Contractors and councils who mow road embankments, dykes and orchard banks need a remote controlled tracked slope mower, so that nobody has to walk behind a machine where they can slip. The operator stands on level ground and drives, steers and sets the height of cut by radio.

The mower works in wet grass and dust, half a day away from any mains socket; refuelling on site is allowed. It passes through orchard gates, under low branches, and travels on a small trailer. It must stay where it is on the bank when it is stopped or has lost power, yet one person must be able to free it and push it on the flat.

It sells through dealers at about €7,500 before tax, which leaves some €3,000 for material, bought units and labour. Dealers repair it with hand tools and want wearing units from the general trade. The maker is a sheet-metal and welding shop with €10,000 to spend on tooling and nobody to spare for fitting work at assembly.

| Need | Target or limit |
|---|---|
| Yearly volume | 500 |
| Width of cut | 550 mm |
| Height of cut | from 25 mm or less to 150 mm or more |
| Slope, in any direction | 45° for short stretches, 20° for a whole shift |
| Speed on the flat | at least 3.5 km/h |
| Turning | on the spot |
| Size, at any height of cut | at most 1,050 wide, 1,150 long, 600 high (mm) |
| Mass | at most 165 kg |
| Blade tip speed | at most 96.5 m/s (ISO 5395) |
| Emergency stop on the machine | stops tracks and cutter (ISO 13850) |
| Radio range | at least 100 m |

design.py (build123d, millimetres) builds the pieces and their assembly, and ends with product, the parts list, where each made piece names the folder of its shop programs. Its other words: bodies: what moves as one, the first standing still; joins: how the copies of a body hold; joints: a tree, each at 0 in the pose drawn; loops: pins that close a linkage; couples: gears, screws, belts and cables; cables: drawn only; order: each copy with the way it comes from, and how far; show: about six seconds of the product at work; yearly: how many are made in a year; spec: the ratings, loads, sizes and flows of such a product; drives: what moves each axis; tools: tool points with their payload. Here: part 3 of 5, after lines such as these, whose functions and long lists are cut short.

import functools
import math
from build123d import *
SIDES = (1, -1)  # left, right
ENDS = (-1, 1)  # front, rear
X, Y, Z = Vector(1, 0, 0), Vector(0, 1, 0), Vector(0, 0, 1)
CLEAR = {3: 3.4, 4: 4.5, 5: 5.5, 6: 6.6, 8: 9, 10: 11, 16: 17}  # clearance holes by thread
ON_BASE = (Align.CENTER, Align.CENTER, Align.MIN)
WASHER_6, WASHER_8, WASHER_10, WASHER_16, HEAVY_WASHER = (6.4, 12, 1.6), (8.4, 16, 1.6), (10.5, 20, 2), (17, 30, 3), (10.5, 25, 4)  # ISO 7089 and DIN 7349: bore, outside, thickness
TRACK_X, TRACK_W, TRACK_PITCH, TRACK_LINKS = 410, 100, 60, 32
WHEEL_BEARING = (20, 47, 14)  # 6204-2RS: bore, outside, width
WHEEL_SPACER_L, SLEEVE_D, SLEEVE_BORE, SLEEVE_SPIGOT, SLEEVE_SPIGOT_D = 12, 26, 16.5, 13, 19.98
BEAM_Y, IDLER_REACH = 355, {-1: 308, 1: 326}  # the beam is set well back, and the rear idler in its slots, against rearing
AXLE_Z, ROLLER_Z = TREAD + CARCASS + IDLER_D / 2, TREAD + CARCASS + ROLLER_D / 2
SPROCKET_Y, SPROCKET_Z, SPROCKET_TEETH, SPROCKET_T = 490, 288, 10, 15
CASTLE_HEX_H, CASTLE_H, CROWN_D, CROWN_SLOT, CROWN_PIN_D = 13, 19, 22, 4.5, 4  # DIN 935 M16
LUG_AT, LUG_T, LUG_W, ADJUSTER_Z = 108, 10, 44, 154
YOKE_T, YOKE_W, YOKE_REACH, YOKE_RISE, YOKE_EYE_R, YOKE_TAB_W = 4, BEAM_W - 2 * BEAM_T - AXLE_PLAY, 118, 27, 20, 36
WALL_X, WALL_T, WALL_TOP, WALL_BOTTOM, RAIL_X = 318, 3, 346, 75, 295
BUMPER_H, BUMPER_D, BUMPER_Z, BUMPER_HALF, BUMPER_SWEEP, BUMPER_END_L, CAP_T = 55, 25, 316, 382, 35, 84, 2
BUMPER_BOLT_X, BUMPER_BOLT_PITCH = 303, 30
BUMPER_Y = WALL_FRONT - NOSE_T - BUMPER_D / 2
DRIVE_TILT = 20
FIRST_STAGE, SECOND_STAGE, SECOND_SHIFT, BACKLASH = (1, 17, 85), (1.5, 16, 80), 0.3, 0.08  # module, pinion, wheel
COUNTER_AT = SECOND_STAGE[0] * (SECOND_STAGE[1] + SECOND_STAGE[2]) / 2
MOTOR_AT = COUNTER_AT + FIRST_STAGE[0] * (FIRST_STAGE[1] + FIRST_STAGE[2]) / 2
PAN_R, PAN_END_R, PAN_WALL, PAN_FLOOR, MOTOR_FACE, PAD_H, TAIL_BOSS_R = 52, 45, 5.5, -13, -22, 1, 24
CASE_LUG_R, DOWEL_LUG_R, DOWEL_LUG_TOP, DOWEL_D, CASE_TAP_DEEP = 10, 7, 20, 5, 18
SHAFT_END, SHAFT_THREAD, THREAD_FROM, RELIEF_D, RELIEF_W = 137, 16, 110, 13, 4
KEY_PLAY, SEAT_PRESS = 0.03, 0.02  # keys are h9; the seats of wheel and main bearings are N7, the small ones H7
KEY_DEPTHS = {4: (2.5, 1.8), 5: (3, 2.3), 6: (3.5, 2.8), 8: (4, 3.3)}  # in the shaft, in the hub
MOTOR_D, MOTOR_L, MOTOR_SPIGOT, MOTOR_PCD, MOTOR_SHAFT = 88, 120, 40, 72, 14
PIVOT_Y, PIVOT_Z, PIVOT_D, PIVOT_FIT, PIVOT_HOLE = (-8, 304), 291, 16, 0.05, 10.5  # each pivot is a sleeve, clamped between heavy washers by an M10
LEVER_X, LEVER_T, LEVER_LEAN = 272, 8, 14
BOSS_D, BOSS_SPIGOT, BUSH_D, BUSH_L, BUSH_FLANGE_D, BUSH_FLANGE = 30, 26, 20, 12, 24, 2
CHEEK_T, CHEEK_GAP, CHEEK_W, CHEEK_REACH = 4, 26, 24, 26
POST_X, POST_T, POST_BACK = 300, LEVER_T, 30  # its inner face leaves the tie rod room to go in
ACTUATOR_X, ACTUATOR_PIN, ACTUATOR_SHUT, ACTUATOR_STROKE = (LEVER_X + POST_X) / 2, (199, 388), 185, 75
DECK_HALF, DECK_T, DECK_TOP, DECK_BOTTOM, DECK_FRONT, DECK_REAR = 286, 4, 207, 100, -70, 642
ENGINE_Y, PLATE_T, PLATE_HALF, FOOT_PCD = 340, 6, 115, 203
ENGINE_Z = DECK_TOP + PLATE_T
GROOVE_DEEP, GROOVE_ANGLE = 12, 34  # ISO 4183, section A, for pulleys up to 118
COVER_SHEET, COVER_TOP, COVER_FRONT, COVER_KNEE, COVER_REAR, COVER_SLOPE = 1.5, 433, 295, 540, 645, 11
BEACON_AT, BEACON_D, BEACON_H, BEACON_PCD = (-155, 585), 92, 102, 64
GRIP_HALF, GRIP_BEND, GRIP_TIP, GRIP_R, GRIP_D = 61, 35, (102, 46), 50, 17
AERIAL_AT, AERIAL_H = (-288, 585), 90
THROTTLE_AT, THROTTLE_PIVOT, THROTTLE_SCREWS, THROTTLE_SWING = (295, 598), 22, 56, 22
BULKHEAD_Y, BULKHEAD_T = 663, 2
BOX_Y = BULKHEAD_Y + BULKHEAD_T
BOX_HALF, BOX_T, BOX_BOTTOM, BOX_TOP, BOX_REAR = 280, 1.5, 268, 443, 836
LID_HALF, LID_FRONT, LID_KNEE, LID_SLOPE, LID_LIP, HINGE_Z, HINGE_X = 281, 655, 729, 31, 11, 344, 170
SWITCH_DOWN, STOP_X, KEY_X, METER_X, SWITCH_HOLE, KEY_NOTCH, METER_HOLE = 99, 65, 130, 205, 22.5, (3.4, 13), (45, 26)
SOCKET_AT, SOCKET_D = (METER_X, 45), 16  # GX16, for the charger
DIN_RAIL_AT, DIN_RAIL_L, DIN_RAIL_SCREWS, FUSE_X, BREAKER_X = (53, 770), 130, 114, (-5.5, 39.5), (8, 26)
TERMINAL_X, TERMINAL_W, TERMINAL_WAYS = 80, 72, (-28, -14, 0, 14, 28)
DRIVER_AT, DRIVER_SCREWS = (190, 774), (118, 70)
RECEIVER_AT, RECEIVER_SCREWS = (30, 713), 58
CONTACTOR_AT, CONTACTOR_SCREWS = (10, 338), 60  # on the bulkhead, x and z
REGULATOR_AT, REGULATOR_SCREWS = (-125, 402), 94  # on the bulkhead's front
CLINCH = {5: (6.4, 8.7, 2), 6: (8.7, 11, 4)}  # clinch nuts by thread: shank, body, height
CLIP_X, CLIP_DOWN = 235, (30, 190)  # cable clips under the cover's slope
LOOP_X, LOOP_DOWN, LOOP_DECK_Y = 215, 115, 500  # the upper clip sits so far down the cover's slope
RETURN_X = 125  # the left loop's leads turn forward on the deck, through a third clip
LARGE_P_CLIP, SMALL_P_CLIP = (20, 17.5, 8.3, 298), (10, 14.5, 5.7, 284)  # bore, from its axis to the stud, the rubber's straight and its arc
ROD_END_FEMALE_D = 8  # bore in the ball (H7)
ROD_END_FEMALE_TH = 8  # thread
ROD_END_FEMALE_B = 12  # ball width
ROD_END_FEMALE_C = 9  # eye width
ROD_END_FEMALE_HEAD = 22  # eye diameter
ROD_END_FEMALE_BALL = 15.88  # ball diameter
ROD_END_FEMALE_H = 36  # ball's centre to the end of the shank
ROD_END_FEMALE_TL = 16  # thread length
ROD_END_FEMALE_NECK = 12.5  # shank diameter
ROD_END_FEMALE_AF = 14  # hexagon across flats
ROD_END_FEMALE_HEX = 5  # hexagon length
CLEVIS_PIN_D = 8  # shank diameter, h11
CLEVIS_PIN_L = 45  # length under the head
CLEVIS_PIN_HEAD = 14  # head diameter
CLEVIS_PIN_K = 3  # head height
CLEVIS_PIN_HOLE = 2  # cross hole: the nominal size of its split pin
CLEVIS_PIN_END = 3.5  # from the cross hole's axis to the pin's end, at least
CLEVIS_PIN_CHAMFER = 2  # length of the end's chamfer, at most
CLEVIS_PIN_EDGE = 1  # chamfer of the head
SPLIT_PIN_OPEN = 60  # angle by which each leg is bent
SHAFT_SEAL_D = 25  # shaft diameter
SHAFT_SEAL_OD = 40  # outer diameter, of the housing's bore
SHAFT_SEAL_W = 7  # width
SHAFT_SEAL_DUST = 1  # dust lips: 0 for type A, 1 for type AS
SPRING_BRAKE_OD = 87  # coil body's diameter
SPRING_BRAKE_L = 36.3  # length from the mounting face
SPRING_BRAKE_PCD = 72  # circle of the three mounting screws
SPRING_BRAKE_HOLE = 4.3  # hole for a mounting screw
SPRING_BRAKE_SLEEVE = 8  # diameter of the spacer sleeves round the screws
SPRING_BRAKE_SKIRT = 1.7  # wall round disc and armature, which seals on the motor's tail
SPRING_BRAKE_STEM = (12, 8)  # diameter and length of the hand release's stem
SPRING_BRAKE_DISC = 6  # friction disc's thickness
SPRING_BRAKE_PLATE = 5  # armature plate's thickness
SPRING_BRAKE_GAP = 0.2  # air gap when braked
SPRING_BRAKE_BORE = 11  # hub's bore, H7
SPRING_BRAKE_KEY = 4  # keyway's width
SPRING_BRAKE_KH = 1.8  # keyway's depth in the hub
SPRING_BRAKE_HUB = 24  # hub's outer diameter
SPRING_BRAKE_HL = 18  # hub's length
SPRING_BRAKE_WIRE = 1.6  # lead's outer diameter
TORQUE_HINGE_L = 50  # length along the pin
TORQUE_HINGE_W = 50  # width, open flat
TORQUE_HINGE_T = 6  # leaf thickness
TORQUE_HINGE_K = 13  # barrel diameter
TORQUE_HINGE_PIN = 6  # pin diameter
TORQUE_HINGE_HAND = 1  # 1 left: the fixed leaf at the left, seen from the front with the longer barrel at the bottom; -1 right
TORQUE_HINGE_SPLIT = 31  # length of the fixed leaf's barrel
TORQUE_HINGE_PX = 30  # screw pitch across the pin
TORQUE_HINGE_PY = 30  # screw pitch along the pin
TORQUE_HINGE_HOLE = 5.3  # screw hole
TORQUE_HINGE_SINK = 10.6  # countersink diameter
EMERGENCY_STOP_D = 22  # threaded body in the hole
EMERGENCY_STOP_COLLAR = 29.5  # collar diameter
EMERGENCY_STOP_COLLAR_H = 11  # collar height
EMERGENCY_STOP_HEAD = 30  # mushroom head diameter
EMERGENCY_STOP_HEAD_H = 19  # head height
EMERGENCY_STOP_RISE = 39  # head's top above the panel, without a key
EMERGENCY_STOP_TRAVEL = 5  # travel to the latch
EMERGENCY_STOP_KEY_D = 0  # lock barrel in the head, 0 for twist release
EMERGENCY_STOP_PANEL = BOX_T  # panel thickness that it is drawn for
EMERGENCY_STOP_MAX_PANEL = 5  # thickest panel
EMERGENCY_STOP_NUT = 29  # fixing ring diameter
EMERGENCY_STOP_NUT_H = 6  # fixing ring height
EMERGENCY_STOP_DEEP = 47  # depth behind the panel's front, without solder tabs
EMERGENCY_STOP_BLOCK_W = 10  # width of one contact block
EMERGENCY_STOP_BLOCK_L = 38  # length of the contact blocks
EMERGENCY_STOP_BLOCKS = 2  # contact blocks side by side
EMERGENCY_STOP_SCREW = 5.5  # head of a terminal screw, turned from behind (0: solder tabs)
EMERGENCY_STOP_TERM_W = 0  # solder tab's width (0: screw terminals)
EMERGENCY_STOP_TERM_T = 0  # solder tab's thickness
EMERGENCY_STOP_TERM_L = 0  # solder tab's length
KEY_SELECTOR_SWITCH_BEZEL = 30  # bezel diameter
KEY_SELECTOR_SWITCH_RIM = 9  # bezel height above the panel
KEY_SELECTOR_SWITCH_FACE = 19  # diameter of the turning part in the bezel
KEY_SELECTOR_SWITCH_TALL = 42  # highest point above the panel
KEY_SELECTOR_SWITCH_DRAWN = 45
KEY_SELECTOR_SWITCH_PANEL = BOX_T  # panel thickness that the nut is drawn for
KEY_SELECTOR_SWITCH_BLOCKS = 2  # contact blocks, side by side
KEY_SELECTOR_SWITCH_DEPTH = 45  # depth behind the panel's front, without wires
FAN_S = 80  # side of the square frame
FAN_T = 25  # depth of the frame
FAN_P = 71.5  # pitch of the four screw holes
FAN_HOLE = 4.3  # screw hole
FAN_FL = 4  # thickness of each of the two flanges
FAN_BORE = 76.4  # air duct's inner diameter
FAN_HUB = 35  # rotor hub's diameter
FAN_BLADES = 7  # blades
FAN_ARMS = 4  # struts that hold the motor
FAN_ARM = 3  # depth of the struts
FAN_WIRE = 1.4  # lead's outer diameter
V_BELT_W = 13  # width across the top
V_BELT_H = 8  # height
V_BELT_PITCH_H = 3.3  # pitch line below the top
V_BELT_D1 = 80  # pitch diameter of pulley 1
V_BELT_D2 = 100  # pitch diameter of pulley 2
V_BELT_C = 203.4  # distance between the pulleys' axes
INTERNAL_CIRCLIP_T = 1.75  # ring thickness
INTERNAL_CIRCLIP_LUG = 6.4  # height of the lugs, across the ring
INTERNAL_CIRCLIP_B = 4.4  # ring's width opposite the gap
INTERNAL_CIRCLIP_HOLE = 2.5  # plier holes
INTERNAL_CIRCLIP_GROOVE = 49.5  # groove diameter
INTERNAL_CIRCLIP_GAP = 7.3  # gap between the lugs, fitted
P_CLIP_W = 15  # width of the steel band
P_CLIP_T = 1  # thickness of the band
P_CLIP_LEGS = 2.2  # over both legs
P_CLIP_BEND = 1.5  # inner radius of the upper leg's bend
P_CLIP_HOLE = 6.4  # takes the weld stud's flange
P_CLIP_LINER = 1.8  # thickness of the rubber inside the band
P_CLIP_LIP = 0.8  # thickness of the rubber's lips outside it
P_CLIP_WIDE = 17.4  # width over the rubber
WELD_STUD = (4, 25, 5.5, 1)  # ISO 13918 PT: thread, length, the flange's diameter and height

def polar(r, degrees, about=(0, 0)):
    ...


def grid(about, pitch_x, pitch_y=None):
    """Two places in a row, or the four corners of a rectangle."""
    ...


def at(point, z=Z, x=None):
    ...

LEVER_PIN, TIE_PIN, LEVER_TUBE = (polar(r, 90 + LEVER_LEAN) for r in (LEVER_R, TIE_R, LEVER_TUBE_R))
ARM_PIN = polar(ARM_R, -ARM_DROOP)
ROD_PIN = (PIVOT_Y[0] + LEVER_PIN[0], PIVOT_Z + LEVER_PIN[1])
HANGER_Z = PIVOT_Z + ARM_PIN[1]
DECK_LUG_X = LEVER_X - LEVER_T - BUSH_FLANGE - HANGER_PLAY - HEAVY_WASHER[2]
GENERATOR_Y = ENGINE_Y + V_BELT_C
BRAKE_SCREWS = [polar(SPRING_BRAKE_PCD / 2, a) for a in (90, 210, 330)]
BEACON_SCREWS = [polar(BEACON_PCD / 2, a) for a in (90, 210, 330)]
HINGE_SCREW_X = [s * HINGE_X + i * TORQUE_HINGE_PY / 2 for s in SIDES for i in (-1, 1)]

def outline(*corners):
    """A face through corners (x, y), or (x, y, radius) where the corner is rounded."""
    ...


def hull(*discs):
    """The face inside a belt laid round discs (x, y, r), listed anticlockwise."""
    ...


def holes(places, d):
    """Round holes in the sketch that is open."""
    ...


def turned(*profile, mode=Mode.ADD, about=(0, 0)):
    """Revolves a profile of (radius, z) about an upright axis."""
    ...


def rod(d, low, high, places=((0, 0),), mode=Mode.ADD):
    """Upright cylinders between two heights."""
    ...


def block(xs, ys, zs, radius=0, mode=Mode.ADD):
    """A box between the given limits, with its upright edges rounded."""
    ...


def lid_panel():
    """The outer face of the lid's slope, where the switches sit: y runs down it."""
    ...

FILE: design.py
def make_din_rail():
    """Top-hat rail 35 x 7.5 to EN 60715, along x."""
    with BuildPart() as rail:
        half = [(13.5, 0), (13.5, 6.5), (17.5, 6.5), (17.5, 7.5), (12.5, 7.5), (12.5, 1)]
        extrude(Plane.YZ * outline(*half, *[(-y, z) for y, z in half[::-1]]), amount=DIN_RAIL_L / 2, both=True)
        rod(CLEAR[5], 0, 1, grid((0, 0), DIN_RAIL_SCREWS), Mode.SUBTRACT)
    return rail.part


def rail_unit(width, shoulders):
    """A unit that snaps on the top-hat rail, with catches 0.6 deep."""
    half = [(0, 7.5), (17.6, 7.5), (17.6, 6.4), (16.9, 6.4), (17.6, 3.5), (19.5, 3.5), (19.5, 10), (21.5, 10), (21.5, 3.5), *shoulders]
    extrude(Plane.YZ * outline(*half[1:], *[(-y, z) for y, z in half[:0:-1]]), amount=width / 2, both=True)


def make_breaker():
    with BuildPart() as breaker:
        rail_unit(17.8, [(40, 3.5), (40, 52), (22.5, 52), (22.5, 70)])
        block((-5, 5), (-8, 2), (70, 78), 1)
        rod(7, 46, 52, [(0, -31), (0, 31)], Mode.SUBTRACT)
    return breaker.part


def make_fuse_terminal():
    """The fuse, 5 x 20, lies in a lever that swings up."""
    with BuildPart() as terminal:
        rail_unit(8.2, [(30, 3.5), (30, 34), (17, 34), (17, 52)])
        rod(4, 28, 34, [(0, -23), (0, 23)], Mode.SUBTRACT)
    return terminal.part


def make_terminal_block():
    with BuildPart() as terminals:
        rail_unit(TERMINAL_W, [(26, 3.5), (26, 34), (10, 34), (10, 46)])
        rod(6, 28, 34, [(x, y) for x in TERMINAL_WAYS for y in (-18, 18)], Mode.SUBTRACT)
    return terminals.part


def make_motor_driver():
    with BuildPart() as driver:
        block((-65, 65), (-42, 42), (0, 3), 4)
        block((-52, 52), (-48, 48), (0, 38), 4)
        with Locations(*[(x, 0, 38) for x in range(-42, 43, 12)]):
            Box(3, 56, 8, align=ON_BASE)
        for y in (-39, 39):
            block((-46, 46), (y - 7, y + 7), (38, 46), 1)  # screw terminals and keyed plugs
        rod(CLEAR[5], 0, 3, grid((0, 0), *DRIVER_SCREWS), Mode.SUBTRACT)
    return driver.part


def eared_box(w, l, h, screws):
    """A potted case on two ears."""
    block((-screws / 2 - 7, screws / 2 + 7), (-8, 8), (0, 3), 4)
    block((-w / 2, w / 2), (-l / 2, l / 2), (0, h), 3)
    rod(CLEAR[5], 0, 3, grid((0, 0), screws), Mode.SUBTRACT)


def make_contactor():
    with BuildPart() as contactor:
        eared_box(44, 46, 44, CONTACTOR_SCREWS)
        rod(8, 44, 56, grid((0, 8), 24))
        block((-9, 9), (-18, -10), (44, 52), 1)
    return contactor.part


def make_regulator():
    with BuildPart() as regulator:
        eared_box(78, 54, 16, REGULATOR_SCREWS)
        with Locations(*[(x, 0, 16) for x in range(-35, 16, 10)]):
            Box(3, 52, 12, align=ON_BASE)
        block((21, 37), (-22, 22), (16, 28), 1)
    return regulator.part


def make_receiver():
    with BuildPart() as receiver:
        eared_box(42, 28, 15, RECEIVER_SCREWS)
    return receiver.part


def make_meter():
    """A battery gauge that snaps into its cut-out."""
    w, h = METER_HOLE[0] / 2 - 0.15, METER_HOLE[1] / 2 - 0.15
    with BuildPart() as meter:
        block((-w - 2, w + 2), (-h - 2, h + 2), (0, 2), 1)
        block((-w, w), (-h, h), (-18, 0))
        block((-w + 4, w - 4), (-h + 4, h - 4), (1.5, 2), mode=Mode.SUBTRACT)
        for s in SIDES:
            extrude(Plane.XZ * outline((s * w, -BOX_T - 0.05), (s * (w + 0.75), -BOX_T - 0.05), (s * w, -7)), amount=5, both=True)
            block(sorted((s * (w - 3), s * (w - 1.2))), (-h, h), (-15, -0.5), mode=Mode.SUBTRACT)
    return meter.part


def make_charging_socket():
    with BuildPart() as socket:
        rod(SOCKET_D, -BOX_T - 7.5, 11.5 - BOX_T)
        rod(19, -BOX_T - 2.5, -BOX_T)
        rod(13.2, 1 - BOX_T, 11.5 - BOX_T, mode=Mode.SUBTRACT)
    return socket.part


def make_socket_nut():
    with BuildPart() as nut:
        hex_prism(SOCKET_D + 3, 0, 2)
        rod(SOCKET_D, 0, 2, mode=Mode.SUBTRACT)
    return nut.part


def make_socket_cap():
    """Its bore is stretched over the socket's thread."""
    r, mouth = SOCKET_D / 2 - 0.2, 11.5 - BOX_T
    with BuildPart() as cap:
        turned((r, 3), (r + 2, 3), (r + 2, mouth + 2, 1.5), (0, mouth + 2), (0, mouth), (r, mouth))
    return cap.part


def make_beacon_base():
    r = BEACON_D / 2
    with BuildPart() as base:
        turned((0, 0), (r - 2, 0), (r - 4, 30), (r, 35), (0, 35))
        rod(4, 0, 12, BEACON_SCREWS, Mode.SUBTRACT)
    return base.part


def make_beacon_collar():
    r = BEACON_D / 2
    with BuildPart() as collar:
        turned((r - 6, 35), (r + 5, 35, 2), (r + 5, 42, 2), (r - 6, 42))
    return collar.part


def make_beacon_lens():
    r = BEACON_D / 2
    with BuildPart() as lens:
        turned((r, 42), (r - 1, BEACON_H, 6), (0, BEACON_H + 1), (0, BEACON_H - 1), (r - 3, BEACON_H - 2, 4), (r - 2, 42))
    return lens.part


def make_aerial():
    """A stub aerial on its foot; its M10 stud goes through the cover."""
    with BuildPart() as aerial:
        block((-24, 24), (-24, 24), (0, 7), 6)
        turned((0, -14), (5, -14), (5, 7), (11, 7), (11, 19), (5, 23), (4.5, 58), (8, 66, 10), (7, AERIAL_H - 8, 10), (4, AERIAL_H, 2), (0, AERIAL_H))
    return aerial.part


def make_throttle_body():
    """Hangs under the cover, about the lever's pivot."""
    with BuildPart() as body:
        extrude(Plane.YZ * outline((-36, THROTTLE_PIVOT), (-36, THROTTLE_PIVOT - 10), (-14, -14, 12), (14, -14, 12), (36, THROTTLE_PIVOT - 10), (36, THROTTLE_PIVOT)), amount=9, both=True)
        extrude(Plane.YZ * hull((0, 0, 11), (0, 30, 24)), amount=1.5, both=True, mode=Mode.SUBTRACT)
        with BuildSketch(Plane.YZ):
            Circle(4)
        extrude(amount=5, both=True)
        with BuildSketch(Plane.YZ.offset(9)):
            RegularPolygon(6, 6)
        extrude(amount=5)
        rod(5, THROTTLE_PIVOT - 12, THROTTLE_PIVOT, [(0, i * THROTTLE_SCREWS / 2) for i in (-1, 1)], Mode.SUBTRACT)
    return body.part


def make_throttle_lever():
    with BuildPart() as lever:
        with BuildSketch(Plane.YZ):
            add(hull((0, 0, 10), (0, 20, 5)))
            Rectangle(10, 58, align=(Align.CENTER, Align.MIN))
            holes([(0, 0)], 8.1)
        extrude(amount=1.5, both=True)
    return lever.part


def make_throttle_knob():
    with BuildPart() as knob:
        with BuildSketch(Plane.XY.offset(58)):
            RectangleRounded(16, 14, 5)
        with BuildSketch(Plane.XY.offset(71)):
            RectangleRounded(36, 20, 7)
        loft()
        block((-18, 18), (-10, 10), (71, 77), 7)
        chamfer(knob.edges().group_by(Axis.Z)[-1], 1.5)
    return knob.part


def gland(size):
    d, across, height, bore, _ = size
    with BuildPart() as body:
        rod(d, -BULKHEAD_T - 6, 0.4 * height)
        hex_prism(across, 0, 0.24 * height)
        hex_prism(across, 0.28 * height, 0.65 * height)
        turned((0, 0.65 * height), (0.48 * across, 0.65 * height), (0.48 * across, height, 0.15 * across), (0, height))
        rod(bore, -BULKHEAD_T - 6, height, mode=Mode.SUBTRACT)
    return body.part


def gland_nut(size):
    with BuildPart() as nut:
        hex_prism(size[0] + 6, 0, 5)
        rod(size[0], 0, 5, mode=Mode.SUBTRACT)
    return nut.part


def make_cable_clip():
    """Sticks on by its foam base; the cable runs along y."""
    with BuildPart() as clip:
        block((-10, 10), (-10, 10), (0, 2), 2)
        block((-5.5, 5.5), (-4, 4), (2, 11))
        with Locations(Location((0, 0, 6), (90, 0, 0))):
            Cylinder(3.5, 8, mode=Mode.SUBTRACT)
        block((-2, 2), (-4, 4), (6, 11), mode=Mode.SUBTRACT)
    return clip.part

def p_clip_rise(size):
    """From the face that a P-clip lies on to its axis."""
    return size[0] / 2 + P_CLIP_LINER + P_CLIP_T


def p_clip_band(size):
    """Bought: the bundle runs along y, and the stud stands at +x."""
    rise, stud, end = p_clip_rise(size), size[1], size[1] + P_CLIP_W / 2
    r, bend, upper = rise - P_CLIP_T / 2, P_CLIP_BEND + P_CLIP_T / 2, P_CLIP_LEGS - P_CLIP_T / 2  # to the middle of the band
    fall = math.degrees(math.asin((rise - upper - bend) / (r + bend)))
    knee = polar(r + bend, -fall, (0, rise))
    with BuildPart() as band:
        with BuildLine(Plane.XZ) as path:
            Line((end, P_CLIP_T / 2), (0, P_CLIP_T / 2))
            CenterArc((0, rise), r, -90, -270 - fall)
            CenterArc(knee, bend, 180 - fall, 90 + fall)
            Line((knee[0], upper), (end, upper))
        with BuildSketch(Plane((end, 0, P_CLIP_T / 2), x_dir=Y, z_dir=-X)):
            Rectangle(P_CLIP_W, P_CLIP_T)
        sweep(path=path.line)
        rod(P_CLIP_HOLE, 0, P_CLIP_LEGS, [(stud, 0)], Mode.SUBTRACT)
        fillet(band.edges().filter_by(Axis.Z).group_by(Axis.X)[-1], 0.4 * P_CLIP_W)
    return band.part


def p_clip_liner(size):
    """A rubber channel that grips the band's edges; the nut presses its lips flat on the face below."""
    with BuildPart() as liner:
        with BuildSketch(Plane.YZ) as channel:
            with Locations((0, (P_CLIP_T + P_CLIP_LINER - P_CLIP_LIP) / 2)):
                Rectangle(P_CLIP_WIDE, P_CLIP_T + P_CLIP_LINER + P_CLIP_LIP)
            with Locations((0, P_CLIP_T / 2)):
                Rectangle(P_CLIP_W + 0.1, P_CLIP_T + 0.1, mode=Mode.SUBTRACT)
            Rectangle(P_CLIP_W - 4, 2 * P_CLIP_LIP, mode=Mode.SUBTRACT)
        extrude(amount=size[2])
        revolve(channel.sketch, Axis((0, 0, p_clip_rise(size)), Y), size[3])
        split(bisect_by=Plane.XY)
    return liner.part


# ---------------------------------------------------------------- standard parts

def hex_prism(across, low, high, mode=Mode.ADD):
    extrude(Pos(0, 0, low) * outline(*[polar(across / math.sqrt(3), 60 * k) for k in range(6)]), amount=high - low, dir=Z, mode=mode)


def hex_blank(across, low, high):
    """A hexagon with both ends chamfered."""
    corner = across / math.sqrt(3) + 0.01
    drop = (corner - across / 2) * 0.8
    hex_prism(across, low, high)
    turned((0, low), (across / 2 - 0.05, low), (corner, low + drop), (corner, high - drop), (across / 2 - 0.05, high), (0, high), mode=Mode.INTERSECT)


def shank(d, length):
    turned((0, 0), (d / 2, 0), (d / 2, 0.6 - length), (d / 2 - 0.6, -length), (0, -length))


ACROSS_FLATS = {4: 7, 5: 8, 6: 10, 8: 13, 10: 16, 16: 24}


@functools.cache
def hex_bolt(d, length):
    """ISO 4017."""
    with BuildPart() as bolt:
        hex_blank(ACROSS_FLATS[d], 0, {5: 3.5, 6: 4, 8: 5.3, 10: 6.4, 16: 10}[d])
        shank(d, length)
    return bolt.part


@functools.cache
def hex_nut(d, height, insert=0):
    """ISO 4032 and 4035; with an insert, ISO 7040."""
    with BuildPart() as nut:
        hex_blank(ACROSS_FLATS[d], 0, height)
        if insert:
            turned((0, height), (ACROSS_FLATS[d] * 0.47, height), (ACROSS_FLATS[d] * 0.4, height + insert), (0, height + insert))
        rod(d, 0, height + insert, mode=Mode.SUBTRACT)
    return nut.part


def lock_nut(d):
    return hex_nut(d, {4: 3.2, 5: 4.7, 6: 5.2, 8: 6.8, 10: 8.4, 16: 14.8}[d], 0.3 * d if d > 4 else 1.8)


def make_weld_stud():
    """Welded on by capacitor discharge, which leaves no mark on the sheet's other face."""
    d, length, flange_d, height = WELD_STUD
    with BuildPart() as stud:
        rod(flange_d, 0, height)
        rod(d, height, length)
        chamfer(stud.edges().group_by(Axis.Z)[-1], 0.4)
    return stud.part


def make_castle_nut():
    with BuildPart() as nut:
        hex_blank(ACROSS_FLATS[SHAFT_THREAD], 0, CASTLE_HEX_H)
        rod(CROWN_D, CASTLE_HEX_H, CASTLE_H)
        with Locations((0, 0, CASTLE_HEX_H)), PolarLocations(CROWN_D / 2, 6, start_angle=30):
            Box(CROWN_D / 2, CROWN_SLOT, CASTLE_H, align=ON_BASE, mode=Mode.SUBTRACT)
        rod(SHAFT_THREAD, 0, CASTLE_H, mode=Mode.SUBTRACT)
    return nut.part


@functools.cache
def cap_screw(d, length):
    """ISO 4762."""
    head, socket = {4: (7, 3), 5: (8.5, 4), 10: (16, 8)}[d]
    with BuildPart() as screw:
        rod(head, 0, d)
        hex_prism(socket, d / 2, d, Mode.SUBTRACT)
        shank(d, length)
    return screw.part


@functools.cache
def button_screw(d, length):
    """ISO 7380."""
    r, h, socket = {3: (2.85, 1.65, 2), 4: (3.8, 2.2, 2.5), 5: (4.75, 2.75, 3), 8: (7, 4.4, 5)}[d]
    with BuildPart() as screw:
        turned((0, 0), (r, 0), (r, 0.15 * h), (0.75 * r, 0.8 * h, h), (0.42 * r, h), (0, h))
        hex_prism(socket, 0.4 * h, h, Mode.SUBTRACT)
        shank(d, length)
    return screw.part


def make_hinge_screw():
    """ISO 10642 M5 x 12."""
    with BuildPart() as screw:
        shank(5, 12)
        turned((0, 0), (5.6, 0), (2.5, -3.1), (0, -3.1))
        hex_prism(3, -1.9, 0, Mode.SUBTRACT)
    return screw.part


@functools.cache
def ring(bore, outside, width):
    with BuildPart() as part:
        rod(outside, 0, width)
        rod(bore, 0, width, mode=Mode.SUBTRACT)
    return part.part


def inner_ring(bearing):
    bore, outside, width = bearing
    return ring(bore, bore + 0.32 * (outside - bore), width)


def outer_ring(bearing):
    """With its balls and seals."""
    bore, outside, width = bearing
    return ring(bore + 0.32 * (outside - bore) + 0.2, outside, width)


@functools.cache
def flanged_bush():
    bore, end = PIVOT_D / 2 + 0.02, BUSH_FLANGE - BUSH_L
    with BuildPart() as bush:
        turned((bore, BUSH_FLANGE), (BUSH_FLANGE_D / 2, BUSH_FLANGE), (BUSH_FLANGE_D / 2, 0), (BUSH_D / 2, 0), (BUSH_D / 2, end + 0.4), (BUSH_D / 2 - 0.4, end), (bore, end))
    return bush.part


@functools.cache
def parallel_key(key, shaft_d):
    """Where it lies in its shaft, on the +x side."""
    with BuildPart() as part:
        with BuildSketch(Plane((shaft_d / 2 - KEY_DEPTHS[key[0]][0], 0, 0), x_dir=Z, z_dir=X)):
            SlotOverall(key[2] - KEY_PLAY, key[0] - KEY_PLAY)
        extrude(amount=key[1])
    return part.part


@functools.cache
def clinch_nut(d):
    shank_d, body_d, height = CLINCH[d]
    with BuildPart() as nut:
        rod(shank_d, -0.9, 0)
        rod(body_d, 0, height)
        rod(d, -0.9, height, mode=Mode.SUBTRACT)
    return nut.part


def make_dowel():
    with BuildPart() as dowel:
        rod(DOWEL_D, 0, 16)
        chamfer(dowel.edges().filter_by(GeomType.CIRCLE), 0.5)
    return dowel.part


def make_rod_end_female_body():
    with BuildPart() as body:
        with Locations(Location((0, 0, 0), (90, 0, 0))):
            Cylinder(ROD_END_FEMALE_HEAD / 2, ROD_END_FEMALE_C)
        fillet(body.edges().filter_by(GeomType.CIRCLE), ROD_END_FEMALE_C * 0.15)
        with Locations((0, 0, -ROD_END_FEMALE_H)):
            Cylinder(ROD_END_FEMALE_NECK / 2, ROD_END_FEMALE_H - ROD_END_FEMALE_BALL / 4 - ROD_END_FEMALE_HEAD / 4, align=(Align.CENTER, Align.CENTER, Align.MIN))
        with BuildSketch(Plane.XY.offset(-ROD_END_FEMALE_H)):
            RegularPolygon(ROD_END_FEMALE_AF / 2, 6, major_radius=False)
        extrude(amount=ROD_END_FEMALE_HEX)
        with Locations((0, 0, -ROD_END_FEMALE_H)):
            Cylinder(ROD_END_FEMALE_TH / 2, ROD_END_FEMALE_TL, align=(Align.CENTER, Align.CENTER, Align.MIN), mode=Mode.SUBTRACT)  # tapped
        with Locations(Location((0, ROD_END_FEMALE_C / 2, 0), (90, 0, 0)), Location((0, -ROD_END_FEMALE_C / 2, 0), (90, 0, 0))):
            Cylinder(ROD_END_FEMALE_BALL * 0.35 + ROD_END_FEMALE_HEAD * 0.15, ROD_END_FEMALE_C * 0.1, mode=Mode.SUBTRACT)  # the race lies a little below the eye's faces
        Sphere(ROD_END_FEMALE_BALL / 2 + 0.03, mode=Mode.SUBTRACT)
    return body.part


def make_rod_end_female_ball():
    with BuildPart() as ball:
        Sphere(ROD_END_FEMALE_BALL / 2)
        Box(ROD_END_FEMALE_BALL, ROD_END_FEMALE_B, ROD_END_FEMALE_BALL, mode=Mode.INTERSECT)
        with Locations(Location((0, 0, 0), (90, 0, 0))):
            Cylinder(ROD_END_FEMALE_D / 2, ROD_END_FEMALE_B, mode=Mode.SUBTRACT)
    return ball.part


def make_clevis_pin_pin():
    with BuildPart() as pin:
        Cylinder(CLEVIS_PIN_D / 2, CLEVIS_PIN_L, align=(Align.CENTER, Align.CENTER, Align.MAX))
        end = pin.faces().sort_by(Axis.Z)[0]
        chamfer(end.edges(), 0.4 * CLEVIS_PIN_CHAMFER, CLEVIS_PIN_CHAMFER, reference=end)
        Cylinder(CLEVIS_PIN_HEAD / 2, CLEVIS_PIN_K, align=(Align.CENTER, Align.CENTER, Align.MIN))
        chamfer(pin.faces().sort_by(Axis.Z)[-1].edges(), CLEVIS_PIN_EDGE)
        with Locations(Location((0, 0, CLEVIS_PIN_END - CLEVIS_PIN_L), (90, 0, 0))):
            Cylinder(CLEVIS_PIN_HOLE / 2, 2 * CLEVIS_PIN_D, mode=Mode.SUBTRACT)
    return pin.part


@functools.cache
def split_pin(size):
    d, short, eye_w, eye_h, excess, through = size
    gap = 0.01 * d  # half the play between the legs
    r = (eye_w - d) / 2 + gap  # inside of the eye
    h = eye_h - eye_w / 2  # its centre
    r_foot = (h * h + gap * gap - r * r) / (2 * (r - gap))
    x, z = (r_foot + gap) * r / (r_foot + r), r_foot * h / (r_foot + r)
    with BuildPart() as pin:
        for side, length in ((1, short + excess), (-1, short)):
            with BuildSketch() as section:  # half-round wire, the flat inside
                Circle(d / 2)
                with Locations((side * (gap - d), 0)):
                    Rectangle(2 * d, 2 * d, mode=Mode.SUBTRACT)
            bend, turn = d, math.radians(SPLIT_PIN_OPEN)
            x_bent, z_bent = side * (gap + bend - bend * math.cos(turn)), -through - bend * math.sin(turn)
            tail = length - through - bend * turn
            with BuildLine(Plane.XZ) as leg:
                Line((side * gap, 0), (side * gap, -through))
                TangentArc((side * gap, -through), (x_bent, z_bent), tangent=(0, -1))
                Line((x_bent, z_bent), (x_bent + side * tail * math.sin(turn), z_bent - tail * math.cos(turn)))
            sweep(section.sketch, path=leg.line)
        with BuildLine(Plane.XZ) as eye_line:
            foot = TangentArc((-gap, 0), (-x, z), tangent=(0, 1))
            eye = TangentArc((-x, z), (x, z), tangent=foot % 1)
            TangentArc((x, z), (gap, 0), tangent=eye % 1)
        sweep(section.sketch, path=eye_line.line)
    return pin.part


def make_shaft_seal_seal():
    r, h, w = SHAFT_SEAL_D / 2, (SHAFT_SEAL_OD - SHAFT_SEAL_D) / 2, SHAFT_SEAL_W  # h is the room between shaft and housing
    ring = [(0.93, 0), (1, 0.1), (1, 0.9), (0.93, 1), (0.76, 1), (0.72, 0.95), (0.72, 0.28)]
    # the lip touches the shaft at 0.72 of the width: steep (45 deg) on the oil side, shallow (25 deg) on the air side
    lip = [(0.3, 0.28), (0.25, 0.42), (0.3, 0.56), (0.3, 0.76), (0.36, 0.8), (0.36, 0.88), (0.3, 0.95), (0.23, 0.95), (0, 0.72), (0.205, 0.28), (0.22, 0)]
    with BuildPart() as seal:
        with BuildSketch(Plane.XZ):
            with BuildLine():
                Polyline(*[(r + a * h, b * w) for a, b in ring], *[(r + a * w, b * w) for a, b in lip], close=True)
            make_face()
            with Locations((r + 0.34 * w, 0.66 * w)):
                Circle(0.07 * w)  # the garter spring, in its groove, a little to the air side of the edge
            if SHAFT_SEAL_DUST:
                with BuildLine():
                    Polyline(*[(r + a * w, b * w) for a, b in [(0.25, 0.02), (0.25, 0.2), (0, 0.1), (0, 0.04)]], close=True)
                make_face()
        revolve(axis=Axis.Z)
    return seal.part


def make_spring_brake_body():
    """Shut all round against grass and water."""
    r, low, hub, back = SPRING_BRAKE_OD / 2, SPRING_BRAKE_DISC + SPRING_BRAKE_PLATE + SPRING_BRAKE_GAP, SPRING_BRAKE_HUB / 2 + 0.5, SPRING_BRAKE_L
    with BuildPart() as body:
        turned((r - SPRING_BRAKE_SKIRT, 0), (r, 0), (r, back - 1), (r - 1, back), (0, back), (0, SPRING_BRAKE_HL + 2), (hub, SPRING_BRAKE_HL + 2), (hub, low), (r - SPRING_BRAKE_SKIRT, low))
        rod(SPRING_BRAKE_SLEEVE, 0, low, BRAKE_SCREWS)
        rod(SPRING_BRAKE_HOLE, 0, back, BRAKE_SCREWS, Mode.SUBTRACT)
        rod(SPRING_BRAKE_STEM[0] + 0.1, back - SPRING_BRAKE_STEM[1] - 0.2, back, mode=Mode.SUBTRACT)
        with Locations((0, -r, low + 0.3 * (back - low))):
            Box(2 * SPRING_BRAKE_WIRE + 1, 6, SPRING_BRAKE_WIRE + 1, mode=Mode.SUBTRACT)  # where the potted leads come out
    return body.part


def make_spring_brake_release():
    """A quarter turn draws the armature off the disc and stays there, so that the mower can be pushed."""
    back = SPRING_BRAKE_L
    with BuildPart() as knob:
        rod(SPRING_BRAKE_STEM[0], back - SPRING_BRAKE_STEM[1], back)
        rod(26, back, back + 3)
        block((-24, 24), (-3, 3), (back + 1, back + 15), 2.5)
    return knob.part


def make_spring_brake_plate():
    low, high = SPRING_BRAKE_DISC, SPRING_BRAKE_DISC + SPRING_BRAKE_PLATE
    with BuildPart() as plate:
        rod(SPRING_BRAKE_OD - 2 * SPRING_BRAKE_SKIRT - 1, low, high)
        rod(SPRING_BRAKE_HUB + 1, low, high, mode=Mode.SUBTRACT)
        rod(SPRING_BRAKE_SLEEVE + 0.4, low, high, BRAKE_SCREWS, Mode.SUBTRACT)  # it slides on the sleeves
    return plate.part


def make_spring_brake_rotor():
    with BuildPart() as rotor:
        with Locations((0, 0, SPRING_BRAKE_DISC / 2)):
            Cylinder((SPRING_BRAKE_PCD - SPRING_BRAKE_SLEEVE) / 2 - 1, SPRING_BRAKE_DISC)
        with Locations((0, 0, SPRING_BRAKE_HL / 2)):
            Cylinder(SPRING_BRAKE_HUB / 2, SPRING_BRAKE_HL)
            Cylinder(SPRING_BRAKE_BORE / 2, SPRING_BRAKE_HL, mode=Mode.SUBTRACT)
            Box(SPRING_BRAKE_KEY, SPRING_BRAKE_BORE / 2 + SPRING_BRAKE_KH, SPRING_BRAKE_HL, align=(Align.CENTER, Align.MIN, Align.CENTER), mode=Mode.SUBTRACT)
    return rotor.part


def torque_hinge_helper(side, low, high):
    """A leaf whose barrel reaches from low to high along the pin."""
    inner = TORQUE_HINGE_K / 2 + 0.3
    with BuildPart() as leaf:
        with Locations((side * (TORQUE_HINGE_W / 2 + inner) / 2, 0, TORQUE_HINGE_T / 2)):
            Box(TORQUE_HINGE_W / 2 - inner, TORQUE_HINGE_L, TORQUE_HINGE_T)
        fillet(leaf.edges().filter_by(Axis.Z).sort_by(lambda e: side * e.center().X)[-2:], 3)
        chamfer(leaf.faces().sort_by(Axis.Z)[-1].edges().sort_by(lambda e: side * e.center().X)[1:], 0.6)
        with Locations((side * (inner + 0.1) / 2, (low + high) / 2, TORQUE_HINGE_T / 2)):
            Box(inner + 0.1, high - low, TORQUE_HINGE_T)
        with Locations(Location((0, (low + high) / 2, TORQUE_HINGE_K / 2), (90, 0, 0))):
            Cylinder(TORQUE_HINGE_K / 2, high - low)
            Cylinder(TORQUE_HINGE_PIN / 2 + 0.02, high - low, mode=Mode.SUBTRACT)
        with Locations((side * TORQUE_HINGE_PX / 2, -TORQUE_HINGE_PY / 2, TORQUE_HINGE_T), (side * TORQUE_HINGE_PX / 2, TORQUE_HINGE_PY / 2, TORQUE_HINGE_T)):
            CounterSinkHole(TORQUE_HINGE_HOLE / 2, TORQUE_HINGE_SINK / 2, counter_sink_angle=90)
    return leaf.part


def make_torque_hinge_fixed_leaf():
    return torque_hinge_helper(-TORQUE_HINGE_HAND, -TORQUE_HINGE_L / 2, TORQUE_HINGE_SPLIT - TORQUE_HINGE_L / 2)


def make_torque_hinge_moving_leaf():
    return torque_hinge_helper(TORQUE_HINGE_HAND, TORQUE_HINGE_SPLIT - TORQUE_HINGE_L / 2 + 0.2, TORQUE_HINGE_L / 2)


def make_torque_hinge_pin():
    with BuildPart() as pin:
        with Locations(Location((0, 0, TORQUE_HINGE_K / 2), (90, 0, 0))):
            Cylinder(TORQUE_HINGE_PIN / 2, TORQUE_HINGE_L - 1)  # held in the fixed leaf; the moving one rubs on it
    return pin.part


def make_emergency_stop_body():
    with BuildPart() as body:
        Cylinder(EMERGENCY_STOP_COLLAR / 2, EMERGENCY_STOP_COLLAR_H, align=(Align.CENTER, Align.CENTER, Align.MIN))
        fillet(body.edges().group_by(Axis.Z)[-1], 1.2)
        Cylinder(EMERGENCY_STOP_D / 2, EMERGENCY_STOP_MAX_PANEL + EMERGENCY_STOP_NUT_H + 2, rotation=(180, 0, 0), align=(Align.CENTER, Align.CENTER, Align.MIN))
        with Locations((0, 0, EMERGENCY_STOP_COLLAR_H)):
            Cylinder(0.41 * EMERGENCY_STOP_D + 0.15, 2 * EMERGENCY_STOP_TRAVEL + 2, mode=Mode.SUBTRACT)  # the head's stem slides here
    return body.part


def make_emergency_stop_head():
    with BuildPart() as head:
        with Locations((0, 0, EMERGENCY_STOP_RISE - EMERGENCY_STOP_HEAD_H / 2)):
            Cylinder(EMERGENCY_STOP_HEAD / 2, EMERGENCY_STOP_HEAD_H)
        fillet(head.edges().group_by(Axis.Z)[-1], 0.5 * EMERGENCY_STOP_HEAD_H)
        fillet(head.edges().group_by(Axis.Z)[0], 1.5)
        with Locations((0, 0, EMERGENCY_STOP_COLLAR_H - 0.8)):
            Cylinder(0.41 * EMERGENCY_STOP_D, EMERGENCY_STOP_RISE - EMERGENCY_STOP_COLLAR_H - 2, align=(Align.CENTER, Align.CENTER, Align.MIN))
        if EMERGENCY_STOP_KEY_D:
            with Locations((0, 0, EMERGENCY_STOP_RISE - 1)):
                Cylinder(EMERGENCY_STOP_KEY_D / 2, 5, align=(Align.CENTER, Align.CENTER, Align.MIN))
            with Locations((0, 0, EMERGENCY_STOP_RISE + 4)):
                Box(2, 0.55 * EMERGENCY_STOP_KEY_D, 6, mode=Mode.SUBTRACT)  # keyway
        else:
            with BuildSketch(Plane.XY.offset(EMERGENCY_STOP_RISE)):  # arrows that show the way to turn
                for a in (0, 120, 240):
                    SlotArc(CenterArc((0, 0), 0.19 * EMERGENCY_STOP_HEAD, a, 60), 0.035 * EMERGENCY_STOP_HEAD)
                    with Locations(Location((0.19 * EMERGENCY_STOP_HEAD * math.cos(math.radians(a)), 0.19 * EMERGENCY_STOP_HEAD * math.sin(math.radians(a)), 0), (0, 0, a + 30))):
                        RegularPolygon(0.07 * EMERGENCY_STOP_HEAD, 3)
            extrude(amount=-0.7, mode=Mode.SUBTRACT)
    return head.part


def make_emergency_stop_nut():
    with BuildPart() as nut:
        with Locations((0, 0, -EMERGENCY_STOP_PANEL - EMERGENCY_STOP_NUT_H / 2)):
            Cylinder(EMERGENCY_STOP_NUT / 2, EMERGENCY_STOP_NUT_H)
            with PolarLocations(EMERGENCY_STOP_NUT / 2, 12):
                Cylinder(0.05 * EMERGENCY_STOP_NUT, EMERGENCY_STOP_NUT_H, mode=Mode.SUBTRACT)
            Cylinder(EMERGENCY_STOP_D / 2, EMERGENCY_STOP_NUT_H, mode=Mode.SUBTRACT)
    return nut.part


def make_emergency_stop_contacts():
    top = -EMERGENCY_STOP_MAX_PANEL - EMERGENCY_STOP_NUT_H - 2
    with BuildPart() as contacts:
        with Locations((0, 0, top - 3)):
            Box(EMERGENCY_STOP_COLLAR, EMERGENCY_STOP_COLLAR, 6)  # coupling on the body's end
        fillet(contacts.edges().filter_by(Axis.Z), 2)
        with Locations((0, 0, (top - 6 - EMERGENCY_STOP_DEEP) / 2)):
            with GridLocations(EMERGENCY_STOP_BLOCK_W, 0, EMERGENCY_STOP_BLOCKS, 1):
                Box(EMERGENCY_STOP_BLOCK_W - 0.3, EMERGENCY_STOP_BLOCK_L, EMERGENCY_STOP_DEEP + top - 6)
        if EMERGENCY_STOP_SCREW:
            with GridLocations(EMERGENCY_STOP_BLOCK_W, EMERGENCY_STOP_BLOCK_L, EMERGENCY_STOP_BLOCKS, 2):
                with Locations((0, 0, 8 - EMERGENCY_STOP_DEEP)):
                    Box(4.5, 12, 4.5, mode=Mode.SUBTRACT)  # the wire goes in at the block's end
            with GridLocations(EMERGENCY_STOP_BLOCK_W, EMERGENCY_STOP_BLOCK_L - 10, EMERGENCY_STOP_BLOCKS, 2):
                with Locations((0, 0, -EMERGENCY_STOP_DEEP)):
                    Cylinder(EMERGENCY_STOP_SCREW / 2 + 0.5, 6, mode=Mode.SUBTRACT)
                with Locations((0, 0, 2.2 - EMERGENCY_STOP_DEEP)):
                    Cylinder(EMERGENCY_STOP_SCREW / 2, 2.4)  # terminal screw, sunk
                with Locations((0, 0, 1 - EMERGENCY_STOP_DEEP)):
                    Box(EMERGENCY_STOP_SCREW, 1, 1.6, mode=Mode.SUBTRACT)
        else:
            with Locations((0, 0, -EMERGENCY_STOP_DEEP - EMERGENCY_STOP_TERM_L / 2)):
                with GridLocations(EMERGENCY_STOP_BLOCK_W, EMERGENCY_STOP_BLOCK_L - 1.6 * EMERGENCY_STOP_TERM_W, EMERGENCY_STOP_BLOCKS, 2):
                    Box(EMERGENCY_STOP_TERM_W, EMERGENCY_STOP_TERM_T, EMERGENCY_STOP_TERM_L)
    return contacts.part


def make_key_selector_switch_head():
    with BuildPart() as head:
        with Locations((0, 0, KEY_SELECTOR_SWITCH_RIM / 2)):
            Cylinder(KEY_SELECTOR_SWITCH_BEZEL / 2, KEY_SELECTOR_SWITCH_RIM)
        chamfer(head.edges().group_by(Axis.Z)[-1], 1.5)
        with Locations((0, 0, -8)):
            Cylinder(11, 16)  # M22 barrel through the panel
        with Locations((0, 11.5, -0.4 * KEY_SELECTOR_SWITCH_PANEL)):
            Box(3, 2.4, 0.8 * KEY_SELECTOR_SWITCH_PANEL)  # lug that sits in the hole's notch
        with Locations((0, 0, KEY_SELECTOR_SWITCH_RIM / 2 + 1)):
            Cylinder(KEY_SELECTOR_SWITCH_FACE / 2 + 0.15, KEY_SELECTOR_SWITCH_RIM - 2, mode=Mode.SUBTRACT)  # pocket for the turning part
        with Locations((0, 0, -9)):
            Cylinder(8, 14, mode=Mode.SUBTRACT)
        with Locations((0, 0, -15)):
            Box(4.1, 24, 2, mode=Mode.SUBTRACT)  # slot for the carrier's rib
    return head.part


def make_key_selector_switch_nut():
    with BuildPart() as nut:
        with Locations((0, 0, -KEY_SELECTOR_SWITCH_PANEL - 2.5)):
            Cylinder(14.3, 5)
            Cylinder(11, 5, mode=Mode.SUBTRACT)
            with PolarLocations(14.6, 12):
                Cylinder(1.2, 5, mode=Mode.SUBTRACT)  # grips for the ring spanner
    return nut.part


def make_key_selector_switch_lock():
    with BuildPart() as lock:
        with Locations((0, 0, KEY_SELECTOR_SWITCH_RIM / 2 + 1.75)):
            Cylinder(KEY_SELECTOR_SWITCH_FACE / 2, KEY_SELECTOR_SWITCH_RIM - 0.5)
        chamfer(lock.edges().group_by(Axis.Z)[-1], 0.6)
        with Locations((0, 0, (KEY_SELECTOR_SWITCH_RIM + KEY_SELECTOR_SWITCH_TALL) / 2 - 6)):
            Box(2, 8, KEY_SELECTOR_SWITCH_TALL - KEY_SELECTOR_SWITCH_RIM - 12)  # the key's blade
        with BuildSketch(Plane.YZ):
            with Locations((0, KEY_SELECTOR_SWITCH_TALL - 10)):
                RectangleRounded(24, 20, 7)
            with Locations((0, KEY_SELECTOR_SWITCH_TALL - 5)):
                Circle(2.5, mode=Mode.SUBTRACT)  # for a key ring
        extrude(amount=1, both=True)
    return lock.part.rotate(Axis.Z, KEY_SELECTOR_SWITCH_DRAWN)


def make_key_selector_switch_contacts():
    deep = KEY_SELECTOR_SWITCH_DEPTH - 20
    with BuildPart() as block:
        with Locations((0, 0, -16)):
            Box(30, 34, 8)  # carrier, clamped on the barrel
        with Locations((0, 0, -14)):
            Cylinder(11.05, 4, mode=Mode.SUBTRACT)
        with Locations((0, 0, -15.1)):
            Box(4, 24, 1.8)  # keys it to the barrel
        with Locations((0, 0, -20 - deep / 2)):
            with GridLocations(20, 1, KEY_SELECTOR_SWITCH_BLOCKS, 1):
                Box(9.8, 40, deep)
        with Locations((0, 0, -KEY_SELECTOR_SWITCH_DEPTH)):
            with GridLocations(20, 30, KEY_SELECTOR_SWITCH_BLOCKS, 2):
                Cylinder(3.3, 8, mode=Mode.SUBTRACT)
        with Locations((0, 0, -KEY_SELECTOR_SWITCH_DEPTH + 3)):
            with GridLocations(20, 30, KEY_SELECTOR_SWITCH_BLOCKS, 2):
                Cylinder(2.9, 2)  # terminal screws
                with Locations((0, 0, -1)):
                    Box(5, 0.8, 1.2, mode=Mode.SUBTRACT)
        with Locations((0, 0, -KEY_SELECTOR_SWITCH_DEPTH + 8)):
            with GridLocations(20, 40, KEY_SELECTOR_SWITCH_BLOCKS, 2):
                Box(5, 8, 4, mode=Mode.SUBTRACT)  # wire entries
    return block.part


def make_fan_frame():
    with BuildPart() as frame:
        with BuildSketch(Plane.XY, Plane.XY.offset(FAN_T - FAN_FL)):
            RectangleRounded(FAN_S, FAN_S, (FAN_S - FAN_P) * 0.42)
        extrude(amount=FAN_FL)
        with Locations((0, 0, FAN_T / 2)):
            Cylinder(FAN_S / 2 - 0.2, FAN_T)
            Cylinder(FAN_BORE / 2, FAN_T, mode=Mode.SUBTRACT)
        with Locations((0, 0, FAN_ARM / 2)):
            Cylinder(FAN_HUB / 2, FAN_ARM)  # motor's base, with the circuit board inside
        reach = (FAN_BORE + 1 - FAN_HUB) / 2 + 1
        for k in range(FAN_ARMS):
            with Locations(Location((0, 0, 0), (0, 0, 360 / FAN_ARMS * k - 90)) * Location((FAN_HUB / 2 - 1 + reach / 2, 0, FAN_ARM / 2))):
                Box(reach, 2 * FAN_WIRE + 1.4, FAN_ARM)
        with Locations(*[(x, y, FAN_T / 2) for x in (-FAN_P / 2, FAN_P / 2) for y in (-FAN_P / 2, FAN_P / 2)]):
            Cylinder(FAN_HOLE / 2, FAN_T, mode=Mode.SUBTRACT)
        with Locations((0, -FAN_HUB / 2 + 1 - FAN_S / 2, FAN_WIRE / 2)):
            Box(2 * FAN_WIRE + 0.1, FAN_S, FAN_WIRE + 0.1, mode=Mode.SUBTRACT)  # the leads' channel, out through the flange
    return frame.part


def make_fan_rotor():
    low, high = FAN_ARM + 0.4, FAN_T - 0.5
    tall, tip = high - low - 0.8, FAN_BORE / 2 - 0.012 * FAN_S - 0.1
    with BuildPart() as blade:
        for r, lean in ((FAN_HUB / 2 - 0.6, 48), (tip + 2, 28)):
            c, s = math.cos(math.radians(lean)), math.sin(math.radians(lean))
            half = tall / s / 2 * 0.94
            with BuildSketch(Plane((r, 0, (low + high) / 2), (0, c, s), (1, 0, 0))):
                with BuildLine():
                    ThreePointArc((-half, 0), (0, half * 0.14 + 0.5 + FAN_S / 150), (half, 0))
                    ThreePointArc((half, 0), (0, half * 0.14), (-half, 0))
                make_face()
        loft()
        with Locations((0, 0, (low + high) / 2)):
            Cylinder(tip, high - low, mode=Mode.INTERSECT)
    with BuildPart() as rotor:
        with Locations((0, 0, (low + high) / 2)):
            Cylinder(FAN_HUB / 2, high - low)
        fillet(rotor.edges().group_by(Axis.Z)[-1], FAN_HUB * 0.04)
        for k in range(FAN_BLADES):
            add(blade.part.rotate(Axis.Z, 360 / FAN_BLADES * k))
    return rotor.part


def make_v_belt_belt():
    a = math.asin((V_BELT_D1 - V_BELT_D2) / 2 / V_BELT_C)  # slope of the runs
    r1, r2 = V_BELT_D1 / 2, V_BELT_D2 / 2
    top1, top2 = (r1 * math.sin(a), r1 * math.cos(a)), (V_BELT_C + r2 * math.sin(a), r2 * math.cos(a))
    low = V_BELT_W / 2 - V_BELT_H * math.tan(math.radians(GROOVE_ANGLE / 2))  # half the width at the bottom, as bending closes its 40 degrees to the grooves'
    up, down = V_BELT_PITCH_H, V_BELT_PITCH_H - V_BELT_H
    with BuildPart() as belt:
        with BuildLine() as pitch_line:
            Line(top1, top2)
            ThreePointArc(top2, (V_BELT_C + r2, 0), (top2[0], -top2[1]))
            Line((top2[0], -top2[1]), (top1[0], -top1[1]))
            ThreePointArc((top1[0], -top1[1]), (-r1, 0), top1)
        with BuildSketch(Plane(origin=(*top1, 0), x_dir=(math.sin(a), math.cos(a), 0), z_dir=(math.cos(a), -math.sin(a), 0))):
            with BuildLine():  # the section, its top outwards
                Polyline((up, -V_BELT_W / 2), (up, V_BELT_W / 2), (down, low), (down, -low), close=True)
            make_face()
        sweep(path=pitch_line.wire())
    return belt.part


def make_internal_circlip_ring():
    outer = INTERNAL_CIRCLIP_GROOVE / 2  # it presses on the groove's floor
    reach, across = outer - INTERNAL_CIRCLIP_LUG + INTERNAL_CIRCLIP_HOLE, INTERNAL_CIRCLIP_GAP / 2 + INTERNAL_CIRCLIP_HOLE  # a plier hole from the middle of the ring, and of the gap
    turn = math.asin(across / reach)
    with BuildPart() as ring:
        with BuildSketch() as flat:
            Circle(outer + INTERNAL_CIRCLIP_B)
            with Locations((0, -0.2 * INTERNAL_CIRCLIP_B)):
                Circle(outer - 0.8 * INTERNAL_CIRCLIP_B, mode=Mode.SUBTRACT)  # off centre: the ring thins towards its lugs
            with Locations(Location((0, 0, 0), (0, 0, math.degrees(turn)))):
                with Locations((-INTERNAL_CIRCLIP_GAP / 4, -outer)):
                    Rectangle(2 * INTERNAL_CIRCLIP_HOLE + INTERNAL_CIRCLIP_GAP / 2, 2 * INTERNAL_CIRCLIP_LUG)
            mirror(about=Plane.YZ)
            Circle(outer, mode=Mode.INTERSECT)
            Rectangle(INTERNAL_CIRCLIP_GAP, 2 * outer, align=(Align.CENTER, Align.MAX), mode=Mode.SUBTRACT)
            fillet(flat.vertices(), 0.2 * INTERNAL_CIRCLIP_B)
            with Locations(*[(side * across, -reach * math.cos(turn)) for side in (-1, 1)]):
                Circle(INTERNAL_CIRCLIP_HOLE / 2, mode=Mode.SUBTRACT)  # for the pliers
        extrude(amount=INTERNAL_CIRCLIP_T)
    return ring.part


# ---------------------------------------------------------------- places

def outward(s, x, y, z):
    """On side s, with z pointing away from the machine's middle."""
    return at((s * x, y, z), X * s, Y)


def inward(s, x, y, z):
    return at((s * x, y, z), -X * s, Y)


def plate_at(s, outer, t, y, z):
    """For a plate whose sketch is y and z, the same way round on both sides."""
    return at((outer - t if s > 0 else -outer, y, z), X, Y)


def rearward(x, y, z):
    return at((x, y, z), Y, -X)


def forward(x, y, z):
    return at((x, y, z), -Y, X)


def downward(x, y, z):
    return at((x, y, z), -Z, X)


FLIP = Rot(180, 0, 0)
IDLERS = [outward(s, TRACK_X, BEAM_Y + e * IDLER_REACH[e], AXLE_Z) for s in SIDES for e in ENDS]
ROLLERS = [outward(s, TRACK_X, BEAM_Y, ROLLER_Z) for s in SIDES]
WHEELS = IDLERS + ROLLERS
BEARING_PAIR = WHEEL_SPACER_L / 2 + WHEEL_BEARING[2]
YOKES = [Pos(s * TRACK_X, BEAM_Y + e * IDLER_REACH[e], AXLE_Z) * Rot(0, 0, 90 + 90 * e) for s in SIDES for e in ENDS]
ADJUSTERS = [(rearward if e < 0 else forward)(s * TRACK_X, BEAM_Y, ADJUSTER_Z) for s in SIDES for e in ENDS]  # z points away from the idler
YOKE_TABS = [p * Pos(0, 0, YOKE_REACH - IDLER_REACH[e]) for p, e in zip(ADJUSTERS, ENDS * 2)]
DRIVES = [at((s * WALL_X, SPROCKET_Y, SPROCKET_Z), X * s, (0, *polar(1, DRIVE_TILT))) for s in SIDES]
COUNTER_PHASE = 180 / SECOND_STAGE[1]
COUNTERS = [drive * Pos(COUNTER_AT, 0, 0) * Rot(0, 0, COUNTER_PHASE) for drive in DRIVES]
MOTORS = [drive * Pos(MOTOR_AT, 0, MOTOR_FACE) * Rot(0, 0, -90 * s) for s, drive in zip(SIDES, DRIVES)]
ROTORS = [drive * Pos(MOTOR_AT, 0, MOTOR_FACE) * Rot(0, 0, -COUNTER_PHASE * FIRST_STAGE[2] / FIRST_STAGE[1]) for drive in DRIVES]

MOTOR_TAIL = Pos(0, 0, -MOTOR_L) * FLIP
PIVOTS = [(s, y) for s in SIDES for y in PIVOT_Y]
LEVER_INNER = LEVER_X - LEVER_T
PIVOT_SEATS = [outward(s, LEVER_X + HEAVY_WASHER[2], y, PIVOT_Z) for s, y in PIVOTS]  # the inner end of each sleeve
HANGER_SEATS = [outward(s, DECK_LUG_X + HEAVY_WASHER[2], y + ARM_PIN[0], HANGER_Z) for s, y in PIVOTS]
TIE_Z, TIE_Y = PIVOT_Z + TIE_PIN[1], [y + TIE_PIN[0] for y in PIVOT_Y]
ROD_WAY = Vector(0, ROD_PIN[0] - ACTUATOR_PIN[0], ROD_PIN[1] - ACTUATOR_PIN[1]).normalized()
ACTUATORS = [at((s * ACTUATOR_X, *ACTUATOR_PIN), ROD_WAY.cross(-X * s), ROD_WAY) for s in SIDES]
FORK_PINS = [(s, *pin) for s in SIDES for pin in ((LEVER_X + CHEEK_GAP + CHEEK_T, LEVER_INNER, *ROD_PIN), (POST_X + POST_T, POST_X - CHEEK_GAP - CHEEK_T, *ACTUATOR_PIN))]  # side, head, far face, y, z
CLEVIS_HOLE = CLEVIS_PIN_L - CLEVIS_PIN_END
BUMPER_ENDS = [at((s * BUMPER_HALF, BUMPER_Y, BUMPER_Z), (*polar(1, 90 - s * (90 - BUMPER_SWEEP)), 0), (*polar(1, 90 + s * BUMPER_SWEEP), 0)) for s in SIDES]
BUMPER_BOLTS = grid((0, BUMPER_Z), 2 * BUMPER_BOLT_X, BUMPER_BOLT_PITCH)
DECK_UNDER = DECK_TOP - DECK_T
CUTTER, ENGINE, GENERATOR = Pos(0, ENGINE_Y, 0), Pos(0, ENGINE_Y, ENGINE_Z), Pos(0, GENERATOR_Y, DECK_TOP)
BEACON = Pos(*BEACON_AT, COVER_TOP)
GRIP = BEACON * Pos(0, 0, GRIP_D / 2)  # hung over the beacon
COVER_UNDERSIDE = at((0, *polar(COVER_SHEET, 90 + COVER_SLOPE, (COVER_KNEE, COVER_TOP - 2 * COVER_SHEET))), (0, *polar(1, COVER_SLOPE - 90)), X)  # y runs down the slope
CLIPS = [COVER_UNDERSIDE * Pos(s * CLIP_X, down, 0) for s in SIDES for down in CLIP_DOWN]
COVER_P_CLIPS = [COVER_UNDERSIDE * Pos(s * LOOP_X, LOOP_DOWN, 0) * Rot(0, 0, 90 + 90 * s) for s in SIDES]  # their studs stand inboard
DECK_P_CLIPS = [Pos(s * LOOP_X, LOOP_DECK_Y, DECK_TOP) * Rot(0, 0, 90 + 90 * s) for s in SIDES]
RETURN_P_CLIP = Pos(RETURN_X, LOOP_DECK_Y, DECK_TOP)
SMALL_P_CLIPS, LARGE_P_CLIPS = [COVER_P_CLIPS[0], DECK_P_CLIPS[0], RETURN_P_CLIP], [COVER_P_CLIPS[1], DECK_P_CLIPS[1]]
CLIP_STUDS = [p * Pos(size[1], 0, 0) for size, places in ((SMALL_P_CLIP, SMALL_P_CLIPS), (LARGE_P_CLIP, LARGE_P_CLIPS)) for p in places]
THROTTLE = Pos(*THROTTLE_AT, COVER_TOP - COVER_SHEET - THROTTLE_PIVOT)
HINGES = [at((s * HINGE_X, BOX_REAR, HINGE_Z), Y, Z) for s in SIDES]
HINGE_SCREWS = [(x, HINGE_Z + i * TORQUE_HINGE_PX / 2) for i in (-1, 1) for x in HINGE_SCREW_X]
STOP, KEY_SWITCH, METER = (lid_panel().location * Pos(*p) * Rot(0, 0, 180) for p in ((STOP_X, SWITCH_DOWN), (KEY_X, SWITCH_DOWN), (METER_X, SWITCH_DOWN - 10)))
FLOOR_SCREWS = [*[(*p, 1) for p in grid(DIN_RAIL_AT, DIN_RAIL_SCREWS)], *[(*p, 3) for p in grid(DRIVER_AT, *DRIVER_SCREWS) + grid(RECEIVER_AT, RECEIVER_SCREWS)]]  # x, y, what it holds down
CONTACTOR, REGULATOR = rearward(CONTACTOR_AT[0], BOX_Y, CONTACTOR_AT[1]), forward(REGULATOR_AT[0], BULKHEAD_Y, REGULATOR_AT[1])
WALL_SCREWS = [rearward(x, y, z) for centre, pitch, y in ((CONTACTOR_AT, CONTACTOR_SCREWS, BOX_Y + 3), (REGULATOR_AT, REGULATOR_SCREWS, BOX_Y)) for x, z in grid(centre, pitch)]  # all with their heads in the box
WALL_INNER = WALL_X - WALL_T
